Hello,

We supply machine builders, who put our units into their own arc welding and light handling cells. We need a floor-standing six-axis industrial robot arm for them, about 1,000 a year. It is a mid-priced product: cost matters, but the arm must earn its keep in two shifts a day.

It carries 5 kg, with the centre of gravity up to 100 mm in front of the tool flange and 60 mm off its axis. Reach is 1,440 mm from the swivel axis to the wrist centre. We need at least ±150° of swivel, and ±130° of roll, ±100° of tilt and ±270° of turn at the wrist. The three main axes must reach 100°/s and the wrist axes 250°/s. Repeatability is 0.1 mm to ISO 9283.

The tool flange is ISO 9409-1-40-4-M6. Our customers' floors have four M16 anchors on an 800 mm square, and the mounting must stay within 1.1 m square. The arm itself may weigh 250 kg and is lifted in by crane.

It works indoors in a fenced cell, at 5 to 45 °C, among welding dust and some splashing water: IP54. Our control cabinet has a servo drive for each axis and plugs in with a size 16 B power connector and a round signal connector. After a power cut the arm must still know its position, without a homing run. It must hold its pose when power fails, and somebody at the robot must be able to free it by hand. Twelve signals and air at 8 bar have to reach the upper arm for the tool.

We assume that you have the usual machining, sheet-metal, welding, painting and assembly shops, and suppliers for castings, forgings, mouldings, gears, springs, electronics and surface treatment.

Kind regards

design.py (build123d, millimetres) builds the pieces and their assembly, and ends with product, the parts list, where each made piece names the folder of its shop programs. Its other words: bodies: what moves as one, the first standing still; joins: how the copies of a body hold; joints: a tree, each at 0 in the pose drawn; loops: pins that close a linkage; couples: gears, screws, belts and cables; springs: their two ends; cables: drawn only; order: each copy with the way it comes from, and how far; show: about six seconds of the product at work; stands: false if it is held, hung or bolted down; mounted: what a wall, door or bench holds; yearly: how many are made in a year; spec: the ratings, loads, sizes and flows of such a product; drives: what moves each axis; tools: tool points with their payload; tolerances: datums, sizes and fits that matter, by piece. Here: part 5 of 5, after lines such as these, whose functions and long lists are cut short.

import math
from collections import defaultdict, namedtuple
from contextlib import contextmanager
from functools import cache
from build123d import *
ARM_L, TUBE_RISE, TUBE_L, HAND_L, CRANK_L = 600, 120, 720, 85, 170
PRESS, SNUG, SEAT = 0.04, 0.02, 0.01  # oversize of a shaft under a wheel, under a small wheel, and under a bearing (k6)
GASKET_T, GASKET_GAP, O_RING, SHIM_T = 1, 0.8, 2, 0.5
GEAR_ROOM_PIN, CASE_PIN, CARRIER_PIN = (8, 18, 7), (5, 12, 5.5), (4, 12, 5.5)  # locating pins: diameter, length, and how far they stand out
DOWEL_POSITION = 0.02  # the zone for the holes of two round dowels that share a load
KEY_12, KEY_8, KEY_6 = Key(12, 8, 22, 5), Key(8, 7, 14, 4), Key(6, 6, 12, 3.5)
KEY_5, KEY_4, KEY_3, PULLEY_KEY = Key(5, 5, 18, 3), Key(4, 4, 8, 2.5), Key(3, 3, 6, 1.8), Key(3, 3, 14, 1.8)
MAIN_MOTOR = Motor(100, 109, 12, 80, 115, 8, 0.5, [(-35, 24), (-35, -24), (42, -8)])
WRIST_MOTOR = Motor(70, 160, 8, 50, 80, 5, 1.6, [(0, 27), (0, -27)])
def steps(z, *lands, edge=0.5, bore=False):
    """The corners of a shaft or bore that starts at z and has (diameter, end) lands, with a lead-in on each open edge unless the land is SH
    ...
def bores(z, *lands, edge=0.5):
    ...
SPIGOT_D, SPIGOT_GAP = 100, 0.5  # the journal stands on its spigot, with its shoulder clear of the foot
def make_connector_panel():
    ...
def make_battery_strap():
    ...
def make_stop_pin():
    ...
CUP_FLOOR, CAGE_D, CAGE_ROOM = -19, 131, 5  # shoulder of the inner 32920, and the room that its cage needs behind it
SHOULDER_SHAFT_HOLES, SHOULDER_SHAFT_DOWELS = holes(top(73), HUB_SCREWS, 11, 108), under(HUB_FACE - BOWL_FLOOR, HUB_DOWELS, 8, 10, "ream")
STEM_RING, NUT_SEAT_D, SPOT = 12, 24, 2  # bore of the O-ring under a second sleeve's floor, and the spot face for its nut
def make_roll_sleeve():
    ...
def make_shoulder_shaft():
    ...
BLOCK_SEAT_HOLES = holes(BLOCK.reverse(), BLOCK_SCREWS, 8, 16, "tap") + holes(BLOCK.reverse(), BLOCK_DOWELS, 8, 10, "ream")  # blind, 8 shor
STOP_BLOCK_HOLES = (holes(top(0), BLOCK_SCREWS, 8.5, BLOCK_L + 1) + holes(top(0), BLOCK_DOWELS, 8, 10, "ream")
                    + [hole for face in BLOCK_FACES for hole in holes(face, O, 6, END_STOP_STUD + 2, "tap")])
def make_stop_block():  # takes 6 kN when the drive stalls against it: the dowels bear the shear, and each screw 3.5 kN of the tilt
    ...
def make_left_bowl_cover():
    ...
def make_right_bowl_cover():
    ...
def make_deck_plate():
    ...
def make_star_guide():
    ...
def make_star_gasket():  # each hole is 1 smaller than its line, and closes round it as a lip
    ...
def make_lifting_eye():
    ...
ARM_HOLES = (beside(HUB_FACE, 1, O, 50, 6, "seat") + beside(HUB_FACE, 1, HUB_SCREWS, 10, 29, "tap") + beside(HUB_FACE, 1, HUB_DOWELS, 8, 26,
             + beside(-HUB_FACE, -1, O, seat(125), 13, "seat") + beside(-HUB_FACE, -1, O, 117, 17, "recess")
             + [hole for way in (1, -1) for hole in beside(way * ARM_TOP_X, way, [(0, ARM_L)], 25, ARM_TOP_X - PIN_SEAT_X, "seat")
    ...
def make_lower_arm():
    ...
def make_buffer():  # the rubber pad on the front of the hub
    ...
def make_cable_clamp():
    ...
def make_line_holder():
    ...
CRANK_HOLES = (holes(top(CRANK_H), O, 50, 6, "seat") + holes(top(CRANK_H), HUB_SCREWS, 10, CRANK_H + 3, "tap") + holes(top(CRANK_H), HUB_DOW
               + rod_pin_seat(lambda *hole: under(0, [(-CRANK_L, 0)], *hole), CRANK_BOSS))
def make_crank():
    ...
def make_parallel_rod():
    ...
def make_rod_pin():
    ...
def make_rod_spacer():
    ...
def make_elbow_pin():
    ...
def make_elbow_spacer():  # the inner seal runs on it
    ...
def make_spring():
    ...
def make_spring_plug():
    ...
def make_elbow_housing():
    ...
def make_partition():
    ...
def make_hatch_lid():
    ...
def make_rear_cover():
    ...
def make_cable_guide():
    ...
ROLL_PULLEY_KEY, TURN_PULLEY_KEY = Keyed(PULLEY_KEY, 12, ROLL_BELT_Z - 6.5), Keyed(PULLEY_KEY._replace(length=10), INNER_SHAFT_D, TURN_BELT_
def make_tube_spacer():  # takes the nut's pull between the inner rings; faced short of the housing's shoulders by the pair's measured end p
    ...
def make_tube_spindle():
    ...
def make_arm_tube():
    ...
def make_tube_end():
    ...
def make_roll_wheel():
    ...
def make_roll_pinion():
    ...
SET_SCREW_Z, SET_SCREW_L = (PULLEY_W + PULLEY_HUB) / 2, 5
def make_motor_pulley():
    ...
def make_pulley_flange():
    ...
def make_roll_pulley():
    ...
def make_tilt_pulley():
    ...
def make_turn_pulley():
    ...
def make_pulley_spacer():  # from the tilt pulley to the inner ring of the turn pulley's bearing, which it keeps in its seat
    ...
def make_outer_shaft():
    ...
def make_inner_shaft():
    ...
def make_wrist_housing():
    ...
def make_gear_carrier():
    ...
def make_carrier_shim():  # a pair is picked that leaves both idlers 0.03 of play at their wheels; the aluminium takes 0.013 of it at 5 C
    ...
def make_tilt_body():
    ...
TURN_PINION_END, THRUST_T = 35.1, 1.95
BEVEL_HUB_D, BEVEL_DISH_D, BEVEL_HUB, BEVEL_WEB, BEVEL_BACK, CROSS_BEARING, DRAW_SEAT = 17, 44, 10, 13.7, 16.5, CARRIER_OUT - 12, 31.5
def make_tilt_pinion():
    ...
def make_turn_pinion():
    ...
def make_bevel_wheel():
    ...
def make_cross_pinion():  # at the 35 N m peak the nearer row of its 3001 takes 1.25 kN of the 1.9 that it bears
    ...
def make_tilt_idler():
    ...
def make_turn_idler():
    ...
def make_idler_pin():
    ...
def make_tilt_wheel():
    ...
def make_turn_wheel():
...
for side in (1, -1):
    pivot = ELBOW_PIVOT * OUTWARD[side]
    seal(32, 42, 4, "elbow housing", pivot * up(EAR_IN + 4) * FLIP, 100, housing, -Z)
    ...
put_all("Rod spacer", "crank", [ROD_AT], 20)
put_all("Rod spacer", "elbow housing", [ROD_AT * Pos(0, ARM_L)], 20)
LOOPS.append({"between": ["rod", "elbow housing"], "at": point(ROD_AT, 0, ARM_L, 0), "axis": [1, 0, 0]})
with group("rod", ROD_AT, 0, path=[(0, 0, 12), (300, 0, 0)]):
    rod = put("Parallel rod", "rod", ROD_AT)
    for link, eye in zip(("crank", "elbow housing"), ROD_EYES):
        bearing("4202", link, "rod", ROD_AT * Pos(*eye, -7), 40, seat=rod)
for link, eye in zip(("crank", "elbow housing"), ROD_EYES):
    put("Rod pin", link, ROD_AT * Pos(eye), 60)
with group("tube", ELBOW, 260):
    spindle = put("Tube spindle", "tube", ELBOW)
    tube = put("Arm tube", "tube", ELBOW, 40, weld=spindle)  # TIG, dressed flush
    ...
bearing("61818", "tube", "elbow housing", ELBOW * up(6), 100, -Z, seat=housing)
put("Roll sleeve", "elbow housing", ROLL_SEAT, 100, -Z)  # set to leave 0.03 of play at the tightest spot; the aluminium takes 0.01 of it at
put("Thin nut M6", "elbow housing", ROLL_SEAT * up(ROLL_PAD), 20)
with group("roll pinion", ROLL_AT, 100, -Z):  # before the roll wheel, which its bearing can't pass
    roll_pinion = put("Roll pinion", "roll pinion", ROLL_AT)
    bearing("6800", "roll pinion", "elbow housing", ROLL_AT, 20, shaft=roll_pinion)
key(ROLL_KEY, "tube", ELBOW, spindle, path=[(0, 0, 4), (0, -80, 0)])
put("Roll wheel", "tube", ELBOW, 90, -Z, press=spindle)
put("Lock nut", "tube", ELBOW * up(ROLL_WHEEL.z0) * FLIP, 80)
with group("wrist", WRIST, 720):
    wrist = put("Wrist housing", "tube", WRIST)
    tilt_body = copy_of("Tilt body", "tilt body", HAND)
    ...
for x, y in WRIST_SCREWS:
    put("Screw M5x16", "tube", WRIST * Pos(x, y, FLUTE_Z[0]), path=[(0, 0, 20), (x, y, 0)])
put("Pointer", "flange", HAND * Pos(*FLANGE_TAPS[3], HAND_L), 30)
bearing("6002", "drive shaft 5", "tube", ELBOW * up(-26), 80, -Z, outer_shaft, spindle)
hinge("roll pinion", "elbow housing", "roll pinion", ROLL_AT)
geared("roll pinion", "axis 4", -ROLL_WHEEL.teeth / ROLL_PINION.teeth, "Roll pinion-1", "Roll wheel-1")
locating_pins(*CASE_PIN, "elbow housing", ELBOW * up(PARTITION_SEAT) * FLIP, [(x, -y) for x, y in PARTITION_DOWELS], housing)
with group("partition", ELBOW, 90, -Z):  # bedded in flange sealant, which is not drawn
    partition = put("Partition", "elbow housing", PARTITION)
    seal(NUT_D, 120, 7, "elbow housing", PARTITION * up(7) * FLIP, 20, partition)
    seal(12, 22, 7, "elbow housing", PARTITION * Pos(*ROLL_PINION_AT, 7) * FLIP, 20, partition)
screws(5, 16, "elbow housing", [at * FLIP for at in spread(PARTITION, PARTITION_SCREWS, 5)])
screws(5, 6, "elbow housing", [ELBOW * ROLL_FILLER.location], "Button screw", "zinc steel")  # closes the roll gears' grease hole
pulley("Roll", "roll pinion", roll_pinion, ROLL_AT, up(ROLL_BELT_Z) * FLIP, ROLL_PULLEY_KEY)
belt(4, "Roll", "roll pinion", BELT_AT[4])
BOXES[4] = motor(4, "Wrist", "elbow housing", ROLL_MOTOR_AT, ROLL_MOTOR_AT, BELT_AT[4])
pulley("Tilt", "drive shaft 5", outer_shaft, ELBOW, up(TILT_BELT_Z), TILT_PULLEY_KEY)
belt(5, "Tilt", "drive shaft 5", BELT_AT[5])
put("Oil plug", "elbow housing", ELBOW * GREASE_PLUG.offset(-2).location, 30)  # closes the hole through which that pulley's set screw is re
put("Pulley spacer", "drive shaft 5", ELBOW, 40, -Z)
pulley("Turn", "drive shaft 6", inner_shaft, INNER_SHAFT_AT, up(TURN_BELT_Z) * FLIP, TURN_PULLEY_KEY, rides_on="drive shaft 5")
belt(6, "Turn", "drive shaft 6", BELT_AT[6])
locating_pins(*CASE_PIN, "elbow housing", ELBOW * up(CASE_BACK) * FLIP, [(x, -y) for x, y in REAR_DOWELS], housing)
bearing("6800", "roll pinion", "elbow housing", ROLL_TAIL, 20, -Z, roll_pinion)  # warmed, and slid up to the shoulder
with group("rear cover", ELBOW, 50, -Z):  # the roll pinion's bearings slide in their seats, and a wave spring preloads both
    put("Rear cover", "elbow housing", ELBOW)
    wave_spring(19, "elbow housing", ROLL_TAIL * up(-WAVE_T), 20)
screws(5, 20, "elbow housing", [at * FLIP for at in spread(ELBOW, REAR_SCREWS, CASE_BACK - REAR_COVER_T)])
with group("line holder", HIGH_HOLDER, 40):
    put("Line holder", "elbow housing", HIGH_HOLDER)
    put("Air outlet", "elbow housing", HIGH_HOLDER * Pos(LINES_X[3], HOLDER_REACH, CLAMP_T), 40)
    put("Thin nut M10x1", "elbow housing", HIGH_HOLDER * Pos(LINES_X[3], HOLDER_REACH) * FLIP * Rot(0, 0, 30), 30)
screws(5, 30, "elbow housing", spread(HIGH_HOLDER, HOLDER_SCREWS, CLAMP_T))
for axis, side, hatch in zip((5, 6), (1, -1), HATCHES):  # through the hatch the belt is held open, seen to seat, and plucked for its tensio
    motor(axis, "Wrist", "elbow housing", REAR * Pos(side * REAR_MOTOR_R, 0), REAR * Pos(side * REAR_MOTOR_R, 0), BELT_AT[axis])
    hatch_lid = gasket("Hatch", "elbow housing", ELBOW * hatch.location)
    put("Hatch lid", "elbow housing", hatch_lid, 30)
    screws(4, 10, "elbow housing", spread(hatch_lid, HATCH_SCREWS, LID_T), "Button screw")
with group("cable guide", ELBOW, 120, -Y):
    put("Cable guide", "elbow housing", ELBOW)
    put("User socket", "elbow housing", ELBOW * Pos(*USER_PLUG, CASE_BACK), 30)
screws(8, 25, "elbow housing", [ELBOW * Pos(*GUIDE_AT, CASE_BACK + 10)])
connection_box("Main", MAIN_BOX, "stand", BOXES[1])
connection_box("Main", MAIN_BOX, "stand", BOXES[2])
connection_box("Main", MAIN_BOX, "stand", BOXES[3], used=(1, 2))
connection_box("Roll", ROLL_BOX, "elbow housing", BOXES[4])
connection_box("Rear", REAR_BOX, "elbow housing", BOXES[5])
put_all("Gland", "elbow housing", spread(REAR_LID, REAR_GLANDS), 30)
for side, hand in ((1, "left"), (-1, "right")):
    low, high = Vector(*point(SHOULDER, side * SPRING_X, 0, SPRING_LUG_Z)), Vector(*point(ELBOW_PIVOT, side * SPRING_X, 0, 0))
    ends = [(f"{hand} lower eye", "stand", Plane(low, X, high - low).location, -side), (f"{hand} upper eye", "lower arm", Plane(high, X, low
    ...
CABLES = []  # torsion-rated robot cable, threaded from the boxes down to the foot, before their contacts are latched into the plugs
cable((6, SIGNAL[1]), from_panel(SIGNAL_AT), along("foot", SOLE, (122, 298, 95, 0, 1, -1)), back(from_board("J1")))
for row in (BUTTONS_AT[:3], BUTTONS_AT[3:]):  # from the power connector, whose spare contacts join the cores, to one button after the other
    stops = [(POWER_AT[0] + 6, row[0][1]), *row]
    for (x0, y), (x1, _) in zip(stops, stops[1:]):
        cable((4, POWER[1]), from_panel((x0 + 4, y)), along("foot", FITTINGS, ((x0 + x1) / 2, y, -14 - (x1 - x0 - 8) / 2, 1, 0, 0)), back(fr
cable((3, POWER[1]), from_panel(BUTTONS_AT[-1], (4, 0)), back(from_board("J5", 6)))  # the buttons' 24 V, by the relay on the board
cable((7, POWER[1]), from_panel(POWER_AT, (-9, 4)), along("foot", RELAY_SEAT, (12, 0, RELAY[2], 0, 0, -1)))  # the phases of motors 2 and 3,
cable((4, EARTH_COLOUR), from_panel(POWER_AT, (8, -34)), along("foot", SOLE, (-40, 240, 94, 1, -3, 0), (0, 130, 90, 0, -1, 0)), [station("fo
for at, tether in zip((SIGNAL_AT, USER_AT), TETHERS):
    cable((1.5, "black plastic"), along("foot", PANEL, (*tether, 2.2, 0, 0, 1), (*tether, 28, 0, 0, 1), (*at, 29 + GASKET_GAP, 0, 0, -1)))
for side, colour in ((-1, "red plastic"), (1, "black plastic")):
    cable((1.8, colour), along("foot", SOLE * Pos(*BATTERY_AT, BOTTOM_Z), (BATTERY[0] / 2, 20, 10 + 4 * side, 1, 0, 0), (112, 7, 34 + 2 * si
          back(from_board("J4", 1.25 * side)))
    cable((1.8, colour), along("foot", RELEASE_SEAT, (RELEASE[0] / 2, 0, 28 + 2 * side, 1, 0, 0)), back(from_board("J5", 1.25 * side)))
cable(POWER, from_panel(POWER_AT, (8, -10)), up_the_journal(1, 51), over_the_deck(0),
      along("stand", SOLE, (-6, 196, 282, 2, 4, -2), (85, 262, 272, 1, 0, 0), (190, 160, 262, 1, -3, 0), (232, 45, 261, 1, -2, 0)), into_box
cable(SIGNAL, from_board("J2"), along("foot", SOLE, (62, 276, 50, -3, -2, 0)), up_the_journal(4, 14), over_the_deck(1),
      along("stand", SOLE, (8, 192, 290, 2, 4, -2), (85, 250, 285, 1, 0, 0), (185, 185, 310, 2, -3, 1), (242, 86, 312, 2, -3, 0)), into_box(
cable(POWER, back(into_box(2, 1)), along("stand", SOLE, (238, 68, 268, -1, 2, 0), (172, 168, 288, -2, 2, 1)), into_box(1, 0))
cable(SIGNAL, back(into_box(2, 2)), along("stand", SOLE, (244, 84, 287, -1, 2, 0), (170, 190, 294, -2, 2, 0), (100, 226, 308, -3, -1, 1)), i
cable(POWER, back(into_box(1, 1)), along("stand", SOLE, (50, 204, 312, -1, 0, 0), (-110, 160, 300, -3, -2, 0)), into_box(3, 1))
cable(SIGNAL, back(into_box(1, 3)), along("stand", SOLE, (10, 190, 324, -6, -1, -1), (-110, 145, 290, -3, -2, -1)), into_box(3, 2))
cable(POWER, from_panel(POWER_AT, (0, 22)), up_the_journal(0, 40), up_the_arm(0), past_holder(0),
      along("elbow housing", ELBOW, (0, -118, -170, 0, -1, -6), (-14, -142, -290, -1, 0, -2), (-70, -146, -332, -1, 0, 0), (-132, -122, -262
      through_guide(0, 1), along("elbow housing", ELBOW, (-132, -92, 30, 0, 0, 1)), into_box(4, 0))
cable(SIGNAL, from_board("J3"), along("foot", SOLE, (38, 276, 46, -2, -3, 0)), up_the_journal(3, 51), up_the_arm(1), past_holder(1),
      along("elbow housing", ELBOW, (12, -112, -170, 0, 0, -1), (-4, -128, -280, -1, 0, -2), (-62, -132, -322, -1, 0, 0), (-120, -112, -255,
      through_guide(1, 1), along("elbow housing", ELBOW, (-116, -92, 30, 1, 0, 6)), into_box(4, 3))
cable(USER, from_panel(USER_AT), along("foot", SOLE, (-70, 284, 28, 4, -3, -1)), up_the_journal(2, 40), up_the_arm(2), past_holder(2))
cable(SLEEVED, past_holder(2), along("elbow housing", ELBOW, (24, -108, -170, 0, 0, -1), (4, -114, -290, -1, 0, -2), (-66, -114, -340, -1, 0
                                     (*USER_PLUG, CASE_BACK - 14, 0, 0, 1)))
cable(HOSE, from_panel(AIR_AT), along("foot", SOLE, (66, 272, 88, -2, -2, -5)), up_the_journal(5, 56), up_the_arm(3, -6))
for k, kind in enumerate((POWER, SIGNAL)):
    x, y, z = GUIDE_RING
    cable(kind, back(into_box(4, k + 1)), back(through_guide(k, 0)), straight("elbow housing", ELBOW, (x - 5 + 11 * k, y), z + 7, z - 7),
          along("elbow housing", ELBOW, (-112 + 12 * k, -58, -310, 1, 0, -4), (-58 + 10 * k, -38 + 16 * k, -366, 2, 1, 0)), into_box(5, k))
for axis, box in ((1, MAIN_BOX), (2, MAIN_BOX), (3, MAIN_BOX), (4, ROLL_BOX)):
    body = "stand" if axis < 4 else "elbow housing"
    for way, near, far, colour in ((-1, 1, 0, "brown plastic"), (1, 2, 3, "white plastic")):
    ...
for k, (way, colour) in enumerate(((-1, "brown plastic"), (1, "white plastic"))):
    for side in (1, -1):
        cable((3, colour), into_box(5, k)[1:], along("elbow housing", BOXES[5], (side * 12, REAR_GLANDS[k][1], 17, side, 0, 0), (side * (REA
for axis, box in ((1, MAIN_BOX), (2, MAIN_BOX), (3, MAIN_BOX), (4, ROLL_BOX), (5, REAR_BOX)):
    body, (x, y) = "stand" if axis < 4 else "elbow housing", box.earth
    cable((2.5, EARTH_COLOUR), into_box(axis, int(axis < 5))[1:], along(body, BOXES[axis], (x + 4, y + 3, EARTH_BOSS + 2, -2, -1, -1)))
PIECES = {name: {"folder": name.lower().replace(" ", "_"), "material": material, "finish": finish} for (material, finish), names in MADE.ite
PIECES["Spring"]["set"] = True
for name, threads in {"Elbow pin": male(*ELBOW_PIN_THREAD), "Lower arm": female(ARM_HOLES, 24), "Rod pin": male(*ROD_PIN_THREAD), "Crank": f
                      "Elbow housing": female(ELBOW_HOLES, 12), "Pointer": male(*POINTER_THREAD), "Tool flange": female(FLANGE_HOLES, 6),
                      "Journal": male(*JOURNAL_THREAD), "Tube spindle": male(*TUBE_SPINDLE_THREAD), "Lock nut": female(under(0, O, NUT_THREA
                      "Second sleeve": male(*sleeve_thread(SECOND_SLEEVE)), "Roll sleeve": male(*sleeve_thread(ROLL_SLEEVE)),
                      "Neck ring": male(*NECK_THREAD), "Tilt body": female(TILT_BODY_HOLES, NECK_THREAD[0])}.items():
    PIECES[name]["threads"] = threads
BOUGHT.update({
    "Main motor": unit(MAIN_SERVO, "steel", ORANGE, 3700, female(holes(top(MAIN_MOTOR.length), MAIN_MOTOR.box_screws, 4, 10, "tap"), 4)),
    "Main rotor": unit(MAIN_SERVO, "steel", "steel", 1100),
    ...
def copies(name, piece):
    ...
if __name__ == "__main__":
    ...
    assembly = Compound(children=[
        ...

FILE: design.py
        *copies("Screw M3x6", make_cap_screw(3, 6)),  # Screw M3x6
        *copies("Battery", make_battery()),  # Battery
        *copies("Battery strap", make_battery_strap()),  # Battery strap
        *copies("Braking relay", make_braking_relay()),  # Braking relay
        *copies("Release battery", make_release_battery()),  # Release battery
        *copies("Nut M4", make_nut(4, 7, 3.2)),  # Nut M4
        *copies("Button screw M5x12", make_button_screw(5, 12)),  # Button screw M5x12
        *copies("Foot bolt", make_hex_bolt(16, 55, 24, 10)),  # Foot bolt
        *copies("Stop pin", make_stop_pin()),  # Stop pin
        *copies("Foot plug", make_hex_bolt(16, 12, 22, 8)),  # Foot plug
        *copies("Panel gasket", make_panel_gasket()),  # Panel gasket
        *copies("Connector panel", make_connector_panel()),  # Connector panel
        *copies("Power connector", make_power_connector()),  # Power connector
        *copies("Connector gasket", make_gasket(CONNECTOR_GASKET)),  # Connector gasket
        *copies("Sealing washer M20", make_ring(20, 25, GASKET_T)),  # Sealing washer M20
        *copies("Sealing washer M16", make_ring(16, 20, GASKET_T)),  # Sealing washer M16
        *copies("Button screw M4x8", make_button_screw(4, 8)),  # Button screw M4x8
        *copies("Round connector", make_socket(20, 28, 24)),  # Round connector
        *copies("Dust cap", make_dust_cap()),  # Dust cap
        *copies("Air coupling", make_socket(16, 20, 26, 6.5)),  # Air coupling
        *copies("Brake release button", make_socket(20, 26, 14)),  # Brake release button
        *copies("Deck plate", make_deck_plate()),  # Deck plate
        *copies("Deck gasket", make_deck_gasket()),  # Deck gasket
        *copies("Stud M4x18", make_round([(2, 0), (2, 17.5), (1.5, 18)])),  # Stud M4x18
        *copies("Line holder", make_line_holder()),  # Line holder
        *copies("Screw M5x20", make_cap_screw(5, 20)),  # Screw M5x20
        *copies("Nut M5", make_nut(5, 8, 4.7)),  # Nut M5
        *copies("Star guide", make_star_guide()),  # Star guide
        *copies("Star gasket", make_star_gasket()),  # Star gasket
        *copies("Main motor", make_motor_case(MAIN_MOTOR)),  # Main motor
        *copies("Main rotor", make_main_rotor()),  # Main rotor
        *copies("O-ring", make_o_ring(MAIN_MOTOR.pilot)),  # O-ring
        *copies("Stem O-ring", make_o_ring(STEM_RING)),  # Stem O-ring
        *copies("Journal O-ring", make_o_ring(SPIGOT_D)),  # Journal O-ring
        *copies("Screw M8x25", make_cap_screw(8, 25)),  # Screw M8x25
        *copies("Main motor gasket", make_main_motor_gasket()),  # Main motor gasket
        *copies("Seal 100x120x8", make_seal(100, 120, 8)),  # Seal 100x120x8
        *copies("Lower arm", make_lower_arm()),  # Lower arm
        *copies("Cable clamp", make_cable_clamp()),  # Cable clamp
        *copies("Screw M5x16", make_cap_screw(5, 16)),  # Screw M5x16
        *copies("Crank", make_crank()),  # Crank
        *copies("Bearing 61820 inner", make_inner_ring("61820")),  # Bearing 61820 inner
        *copies("Bearing 61820 outer", make_outer_ring("61820")),  # Bearing 61820 outer
        *copies("Buffer", make_buffer()),  # Buffer
        *copies("End stop", make_end_stop()),  # End stop
        *copies("Stop block", make_stop_block()),  # Stop block
        *copies("Screw M8x50", make_cap_screw(8, 50)),  # Screw M8x50
        *copies("Button screw M6x25", make_button_screw(6, 25)),  # Button screw M6x25
        *copies("Bearing 32920 inner", make_inner_ring("32920")),  # Bearing 32920 inner
        *copies("Bearing 32920 outer", make_outer_ring("32920")),  # Bearing 32920 outer
        *copies("Shoulder shaft", make_shoulder_shaft()),  # Shoulder shaft
        *copies("Shoulder shim", make_ring(CAGE_D, 139.8, SHIM_T)),  # Shoulder shim
        *copies("Screw M10x130", make_cap_screw(10, 130)),  # Screw M10x130
        *copies("Left bowl cover", make_left_bowl_cover()),  # Left bowl cover
        *copies("Bowl cap", make_bowl_cap()),  # Bowl cap
        *copies("Lifting eye", make_lifting_eye()),  # Lifting eye
        *copies("Screw M10x20", make_cap_screw(10, 20)),  # Screw M10x20
        *copies("Right bowl cover", make_right_bowl_cover()),  # Right bowl cover
        *copies("Elbow housing", make_elbow_housing()),  # Elbow housing

        *copies("Elbow shim", make_ring(42, 46.9, SHIM_T)),  # Elbow shim
        *copies("Bearing 32005 inner", make_inner_ring("32005")),  # Bearing 32005 inner
        *copies("Bearing 32005 outer", make_outer_ring("32005")),  # Bearing 32005 outer
        *copies("Seal 35x47x6", make_seal(35, 47, 6)),  # Seal 35x47x6
        *copies("Elbow pin", make_elbow_pin()),  # Elbow pin
        *copies("Elbow spacer", make_elbow_spacer()),  # Elbow spacer
        *copies("Seal 32x42x4", make_seal(32, 42, 4)),  # Seal 32x42x4
        *copies("Rod spacer", make_rod_spacer()),  # Rod spacer
        *copies("Parallel rod", make_parallel_rod()),  # Parallel rod
        *copies("Bearing 4202 inner", make_inner_ring("4202")),  # Bearing 4202 inner
        *copies("Bearing 4202 outer", make_outer_ring("4202")),  # Bearing 4202 outer
        *copies("Rod pin", make_rod_pin()),  # Rod pin
        *copies("Tube spindle", make_tube_spindle()),  # Tube spindle
        *copies("Arm tube", make_arm_tube()),  # Arm tube
        *copies("Tube end", make_tube_end()),  # Tube end
        *copies("Tube spacer", make_tube_spacer()),  # Tube spacer
        *copies("Bearing 61818 inner", make_inner_ring("61818")),  # Bearing 61818 inner
        *copies("Bearing 61818 outer", make_outer_ring("61818")),  # Bearing 61818 outer
        *copies("Bearing 6800 inner", make_inner_ring("6800")),  # Bearing 6800 inner
        *copies("Bearing 6800 outer", make_outer_ring("6800")),  # Bearing 6800 outer
        *copies("Key 6x6x12", make_key(KEY_6)),  # Key 6x6x12
        *copies("Roll wheel", make_roll_wheel()),  # Roll wheel
        *copies("Roll sleeve", make_roll_sleeve()),  # Roll sleeve
        *copies("Thin nut M6", make_nut(6, 10, 3.2)),  # Thin nut M6
        *copies("Wrist housing", make_wrist_housing()),  # Wrist housing
        *copies("Tilt body", make_tilt_body()),  # Tilt body
        *copies("Seal 50x58x4", make_seal(50, 58, 4)),  # Seal 50x58x4
        *copies("Bearing 61810 inner", make_inner_ring("61810")),  # Bearing 61810 inner
        *copies("Bearing 61810 outer", make_outer_ring("61810")),  # Bearing 61810 outer
        *copies("Tilt wheel", make_tilt_wheel()),  # Tilt wheel
        *copies("Trunnion", make_trunnion()),  # Trunnion
        *copies("Trunnion shim", make_ring(60, 64.9, SHIM_T)),  # Trunnion shim
        *copies("Mitre shim", make_ring(24, 27.9, SHIM_T)),  # Mitre shim
        *copies("Bearing 6900 inner", make_inner_ring("6900")),  # Bearing 6900 inner
        *copies("Bearing 6900 outer", make_outer_ring("6900")),  # Bearing 6900 outer
        *copies("Mitre shaft", make_mitre_shaft()),  # Mitre shaft
        *copies("Key 4x4x8", make_key(KEY_4)),  # Key 4x4x8
        *copies("Screw M4x16", make_cap_screw(4, 16)),  # Screw M4x16
        *copies("Turn wheel", make_turn_wheel()),  # Turn wheel
        *copies("Flange spindle", make_flange_spindle()),  # Flange spindle
        *copies("Bearing 6902 inner", make_inner_ring("6902")),  # Bearing 6902 inner
        *copies("Bearing 6902 outer", make_outer_ring("6902")),  # Bearing 6902 outer
        *copies("Bearing spacer", make_bearing_spacer()),  # Bearing spacer
        *copies("Spindle sleeve", make_spindle_sleeve()),  # Spindle sleeve
        *copies("Neck ring", make_neck_ring()),  # Neck ring
        *copies("Neck shim", make_ring(30.2, 34.9, SHIM_T)),  # Neck shim
        *copies("Bearing 6903 inner", make_inner_ring("6903")),  # Bearing 6903 inner
        *copies("Bearing 6903 outer", make_outer_ring("6903")),  # Bearing 6903 outer
        *copies("Bearing 6003 inner", make_inner_ring("6003")),  # Bearing 6003 inner
        *copies("Bearing 6003 outer", make_outer_ring("6003")),  # Bearing 6003 outer
        *copies("Tool flange", make_tool_flange()),  # Tool flange
        *copies("Seal 22x28x4", make_seal(22, 28, 4)),  # Seal 22x28x4
        *copies("Large washer", make_ring(4.3, 15, 1.2)),  # Large washer
        *copies("Gear carrier", make_gear_carrier()),  # Gear carrier
        *copies("Dowel 4x12", make_dowel(4, 12)),  # Dowel 4x12
        *copies("Diamond pin 4x12", make_diamond_pin(*CARRIER_PIN)),  # Diamond pin 4x12
        *copies("Carrier shim", make_carrier_shim()),  # Carrier shim
        *copies("Bearing 3804 inner", make_inner_ring("3804")),  # Bearing 3804 inner
        *copies("Bearing 3804 outer", make_outer_ring("3804")),  # Bearing 3804 outer
        *copies("Outer shaft", make_outer_shaft()),  # Outer shaft
        *copies("Tilt pinion", make_tilt_pinion()),  # Tilt pinion
        *copies("Bush", make_ring(8.04, 10 + PRESS, 10)),  # Bush
        *copies("Bevel wheel", make_bevel_wheel()),  # Bevel wheel
        *copies("Cross pinion", make_cross_pinion()),  # Cross pinion
        *copies("Bearing 3001 inner", make_inner_ring("3001")),  # Bearing 3001 inner
        *copies("Bearing 3001 outer", make_outer_ring("3001")),  # Bearing 3001 outer
        *copies("Bearing 6001 inner", make_inner_ring("6001")),  # Bearing 6001 inner
        *copies("Bearing 6001 outer", make_outer_ring("6001")),  # Bearing 6001 outer
        *copies("Bevel shim", make_ring(12.1, 16, CROSS_BEARING - BEVEL_BACK)),  # Bevel shim
        *copies("Thin nut M4", make_nut(4, 7, 2.2)),  # Thin nut M4
        *copies("Key 3x3x6", make_key(KEY_3)),  # Key 3x3x6
        *copies("Idler pin", make_idler_pin()),  # Idler pin
        *copies("Tilt idler", make_tilt_idler()),  # Tilt idler
        *copies("Thrust washer", make_ring(8.1, 13, THRUST_T)),  # Thrust washer
        *copies("Turn pinion", make_turn_pinion()),  # Turn pinion
        *copies("Inner shaft", make_inner_shaft()),  # Inner shaft
        *copies("Spring pin", make_round(steps(0, (3 + 2 * PRESS, 12), edge=0.3), bores(0, (1.6, 12), edge=0))),  # Spring pin
        *copies("Turn idler", make_turn_idler()),  # Turn idler
        *copies("Screw M4x25", make_cap_screw(4, 25)),  # Screw M4x25
        *copies("Wrist cover", make_wrist_cover()),  # Wrist cover
        *copies("Cover cap", make_cover_cap()),  # Cover cap
        *copies("Button screw M5x6", make_button_screw(5, 6)),  # Button screw M5x6
        *copies("Pointer", make_pointer()),  # Pointer
        *copies("Bearing 6002 inner", make_inner_ring("6002")),  # Bearing 6002 inner
        *copies("Bearing 6002 outer", make_outer_ring("6002")),  # Bearing 6002 outer
        *copies("Roll pinion", make_roll_pinion()),  # Roll pinion
        *copies("Partition", make_partition()),  # Partition
        *copies("Seal 105x120x7", make_seal(105, 120, 7)),  # Seal 105x120x7
        *copies("Seal 12x22x7", make_seal(12, 22, 7)),  # Seal 12x22x7
        *copies("Key 3x3x14", make_key(PULLEY_KEY)),  # Key 3x3x14
        *copies("Roll pulley", make_roll_pulley()),  # Roll pulley
        *copies("Set screw M4x5", make_set_screw(4, SET_SCREW_L)),  # Set screw M4x5
        *copies("Wrist motor", make_motor_case(WRIST_MOTOR)),  # Wrist motor
        *copies("Wrist rotor", make_wrist_rotor()),  # Wrist rotor
        *copies("Motor pulley", make_motor_pulley()),  # Motor pulley
        *copies("Pulley flange", make_pulley_flange()),  # Pulley flange
        *copies("Wrist motor gasket", make_wrist_motor_gasket()),  # Wrist motor gasket
        *copies("Belt", make_belt()),  # Belt
        *copies("Tilt pulley", make_tilt_pulley()),  # Tilt pulley
        *copies("Pulley spacer", make_pulley_spacer()),  # Pulley spacer
        *copies("Key 3x3x10", make_key(TURN_PULLEY_KEY.key)),  # Key 3x3x10
        *copies("Turn pulley", make_turn_pulley()),  # Turn pulley
        *copies("Bearing 6802 inner", make_inner_ring("6802")),  # Bearing 6802 inner
        *copies("Bearing 6802 outer", make_outer_ring("6802")),  # Bearing 6802 outer
        *copies("Dowel 5x12", make_dowel(5, 12)),  # Dowel 5x12
        *copies("Diamond pin 5x12", make_diamond_pin(*CASE_PIN)),  # Diamond pin 5x12
        *copies("Rear cover", make_rear_cover()),  # Rear cover
        *copies("Hatch gasket", make_hatch_gasket()),  # Hatch gasket
        *copies("Hatch lid", make_hatch_lid()),  # Hatch lid
        *copies("Air outlet", make_air_outlet()),  # Air outlet
        *copies("Thin nut M10x1", make_nut(10, 16, 5)),  # Thin nut M10x1
        *copies("Screw M5x30", make_cap_screw(5, 30)),  # Screw M5x30
        *copies("Cable guide", make_cable_guide()),  # Cable guide
        *copies("User socket", make_user_socket()),  # User socket
        *copies("Main box", make_main_box()),  # Main box
        *copies("Gland", make_gland()),  # Gland
        *copies("Button screw M4x10", make_button_screw(4, 10)),  # Button screw M4x10
        *copies("Motor plug", make_motor_plug()),  # Motor plug
        *copies("Earth tag", make_ring(4.3, 9, 0.8)),  # Earth tag
        *copies("Main lid gasket", make_main_lid_gasket()),  # Main lid gasket
        *copies("Main lid", make_main_lid()),  # Main lid
        *copies("Blanking plug", make_hex_bolt(16, 7, 19, 4)),  # Blanking plug
        *copies("Roll box", make_roll_box()),  # Roll box
        *copies("Roll lid gasket", make_roll_lid_gasket()),  # Roll lid gasket
        *copies("Roll lid", make_roll_lid()),  # Roll lid
        *copies("Rear box", make_rear_box()),  # Rear box
        *copies("Rear lid gasket", make_rear_lid_gasket()),  # Rear lid gasket
        *copies("Rear lid", make_rear_lid()),  # Rear lid
        *copies("Button screw M4x12", make_button_screw(4, 12)),  # Button screw M4x12
        *copies("Spring plug", make_spring_plug()),  # Spring plug
        *copies("Spring", make_spring()),  # Spring
        *copies("Rod end", make_rod_end()),  # Rod end
        *copies("Rod end ball", make_rod_end_ball()),  # Rod end ball
        *copies("Thin nut M10", make_nut(10, 16, 5)),  # Thin nut M10
        *copies("Screw M10x25", make_cap_screw(10, 25)),  # Screw M10x25
    ])

# Where two round dowels share a load, each piece's pair of holes is reamed in one clamping, or through one jig, and gauged
DOWEL_PAIRS = {"Shoulder shaft": SHOULDER_SHAFT_DOWELS, "Lower arm": ARM_HOLES, "Crank": CRANK_HOLES, "Stand": BLOCK_SEAT_HOLES, "Stop block": STOP_BLOCK_HOLES}
TOLERANCES = {name: {"features": [{"at": list(hole.at + hole.way * hole.depth / 2), "d": hole.d, "size": "H7", "position": DOWEL_POSITION}
                                  for hole in table if (hole.kind, hole.d) == ("ream", 8)]} for name, table in DOWEL_PAIRS.items()}

product = {
    "name": "Six-axis industrial robot, 5 kg, 1.44 m (IRB 1400 type)",
    "yearly": 1000,
    "pieces": {**PIECES, **BOUGHT},
    "bodies": BODIES,
    "joins": JOINS,
    "joints": JOINTS,
    "loops": LOOPS,
    "couples": COUPLES,
    "springs": SPRINGS,
    "tolerances": TOLERANCES,
    # Main axes: 3 N m x 141 x 0.9, at 2,820 rpm. Roll: 0.8 N m x 36.8 x 0.9, at 1,720 rpm. Tilt and turn: 0.8 N m x 45.7 x 0.85, at 2,130 rpm.
    # Tilt, turn and all peaks are held lower by the drives, for the gears' sake. Motor 6 turns with axis 4 as well
    "drives": [{"joint": f"axis {axis}", "by": [f"{kind} motor-{k}", f"{kind} rotor-{k}"], "rated": rated, "peak": peak, "speed": speed, "brake": True, **more}
               for axis, kind, k, rated, peak, speed, more in ((1, "Main", 1, 380, 500, 120, {}), (2, "Main", 2, 380, 750, 120, {}), (3, "Main", 3, 380, 450, 120, {}),
                                                               (4, "Wrist", 1, 25, 40, 280, {}), (5, "Wrist", 2, 20, 35, 280, {"with": "axis 4"}),
                                                               (6, "Wrist", 3, 8, 12, 280, {"with": "axis 5"}))],
    "tools": [{"on": flange, "at": point(HAND, 0, 0, HAND_L), "payload_kg": 5}],
    # Rails, all from the cabinet: three phases of up to 230 V from one drive for each motor (main 3.5 A, peak 9 A; wrist 1.6 A, peak 5 A),
    #   24 V 3 A for the six brakes, 24 V 0.2 A for the measuring board. The 7.2 V battery keeps the board's turn counters.
    # Motors and brakes 1 to 3: drives 1 to 3 and the brake contactor, by the stand's power cable (10 x 0.75 and, for the brakes, 4 x 0.34 mm2; the arm's is the same) through boxes 2, 1 and 3.
    # Motors and brakes 4 to 6: drives 4 to 6 and the same contactor, by the arm's power cable through the roll box to the rear box.
    # Resolvers and thermistors 1 to 3: board input J2, by the stand's signal cable. Those of 4 to 6: input J3, by the arm's signal cable.
    # The board's J1 takes supply and serial line from the signal connector.
    # Each brake's button joins it at rest to the brake contactor, and when pressed to the buttons' own 24 V, so no brake can feed another. The cabinet gives that 24 V
    #   only while the drives' contactors are open. A relay on the board, held by the board's supply, drops out when the cabinet is dead and puts the buttons on the release battery.
    # The make contacts of buttons 2 and 3 feed the braking relay, which shorts the windings of motors 2 and 3 before the brake has lifted.
    #   Against 2,000 N m s of drag the upper arm's 93 N m sink at 3 degrees a second, with 0.8 A, and settle on the end stop with 0.6 kN.
    #   These contacts are apart from the changeover ones, so the brake contactor's 24 V can't reach the relay.
    # Earth: from the power connector to the foot's own screw, and by a core of each power cable to every box's own screw and every motor's plug.
    # The emergency stop, on the cabinet, opens the drives' contactors and drops the brakes. There is no fan.
    "cables": CABLES,
    "order": ORDER[0],
    "stands": False,
    "mounted": ["Floor plate-1", *ANCHOR_STUDS],
    "show": [{"move": {"axis 1": -45, "axis 2": 22, "axis 3": 32, "axis 5": -10}, "seconds": 1.4},
             {"move": {"axis 1": 35, "axis 4": 40, "axis 5": -30, "axis 6": 160}, "seconds": 2},
             {"move": {"axis 2": -30, "axis 3": -22, "axis 4": -115, "axis 5": -120, "axis 6": -150}, "seconds": 1.5},
             {"move": {f"axis {axis}": 0 for axis in range(1, 7)}, "seconds": 1.3}],
    # IP54: every lid, the panel with its fittings, the bottom plate and the deck plate close on gaskets, the lines leave the foot through rubber lips, and the joints have lip seals or sealed bearings.
    "spec": {"grams": 225000 + 157000, "ip": 54, "mates": [[flange, "PCD 40"]]},  # the robot and its floor plate
}
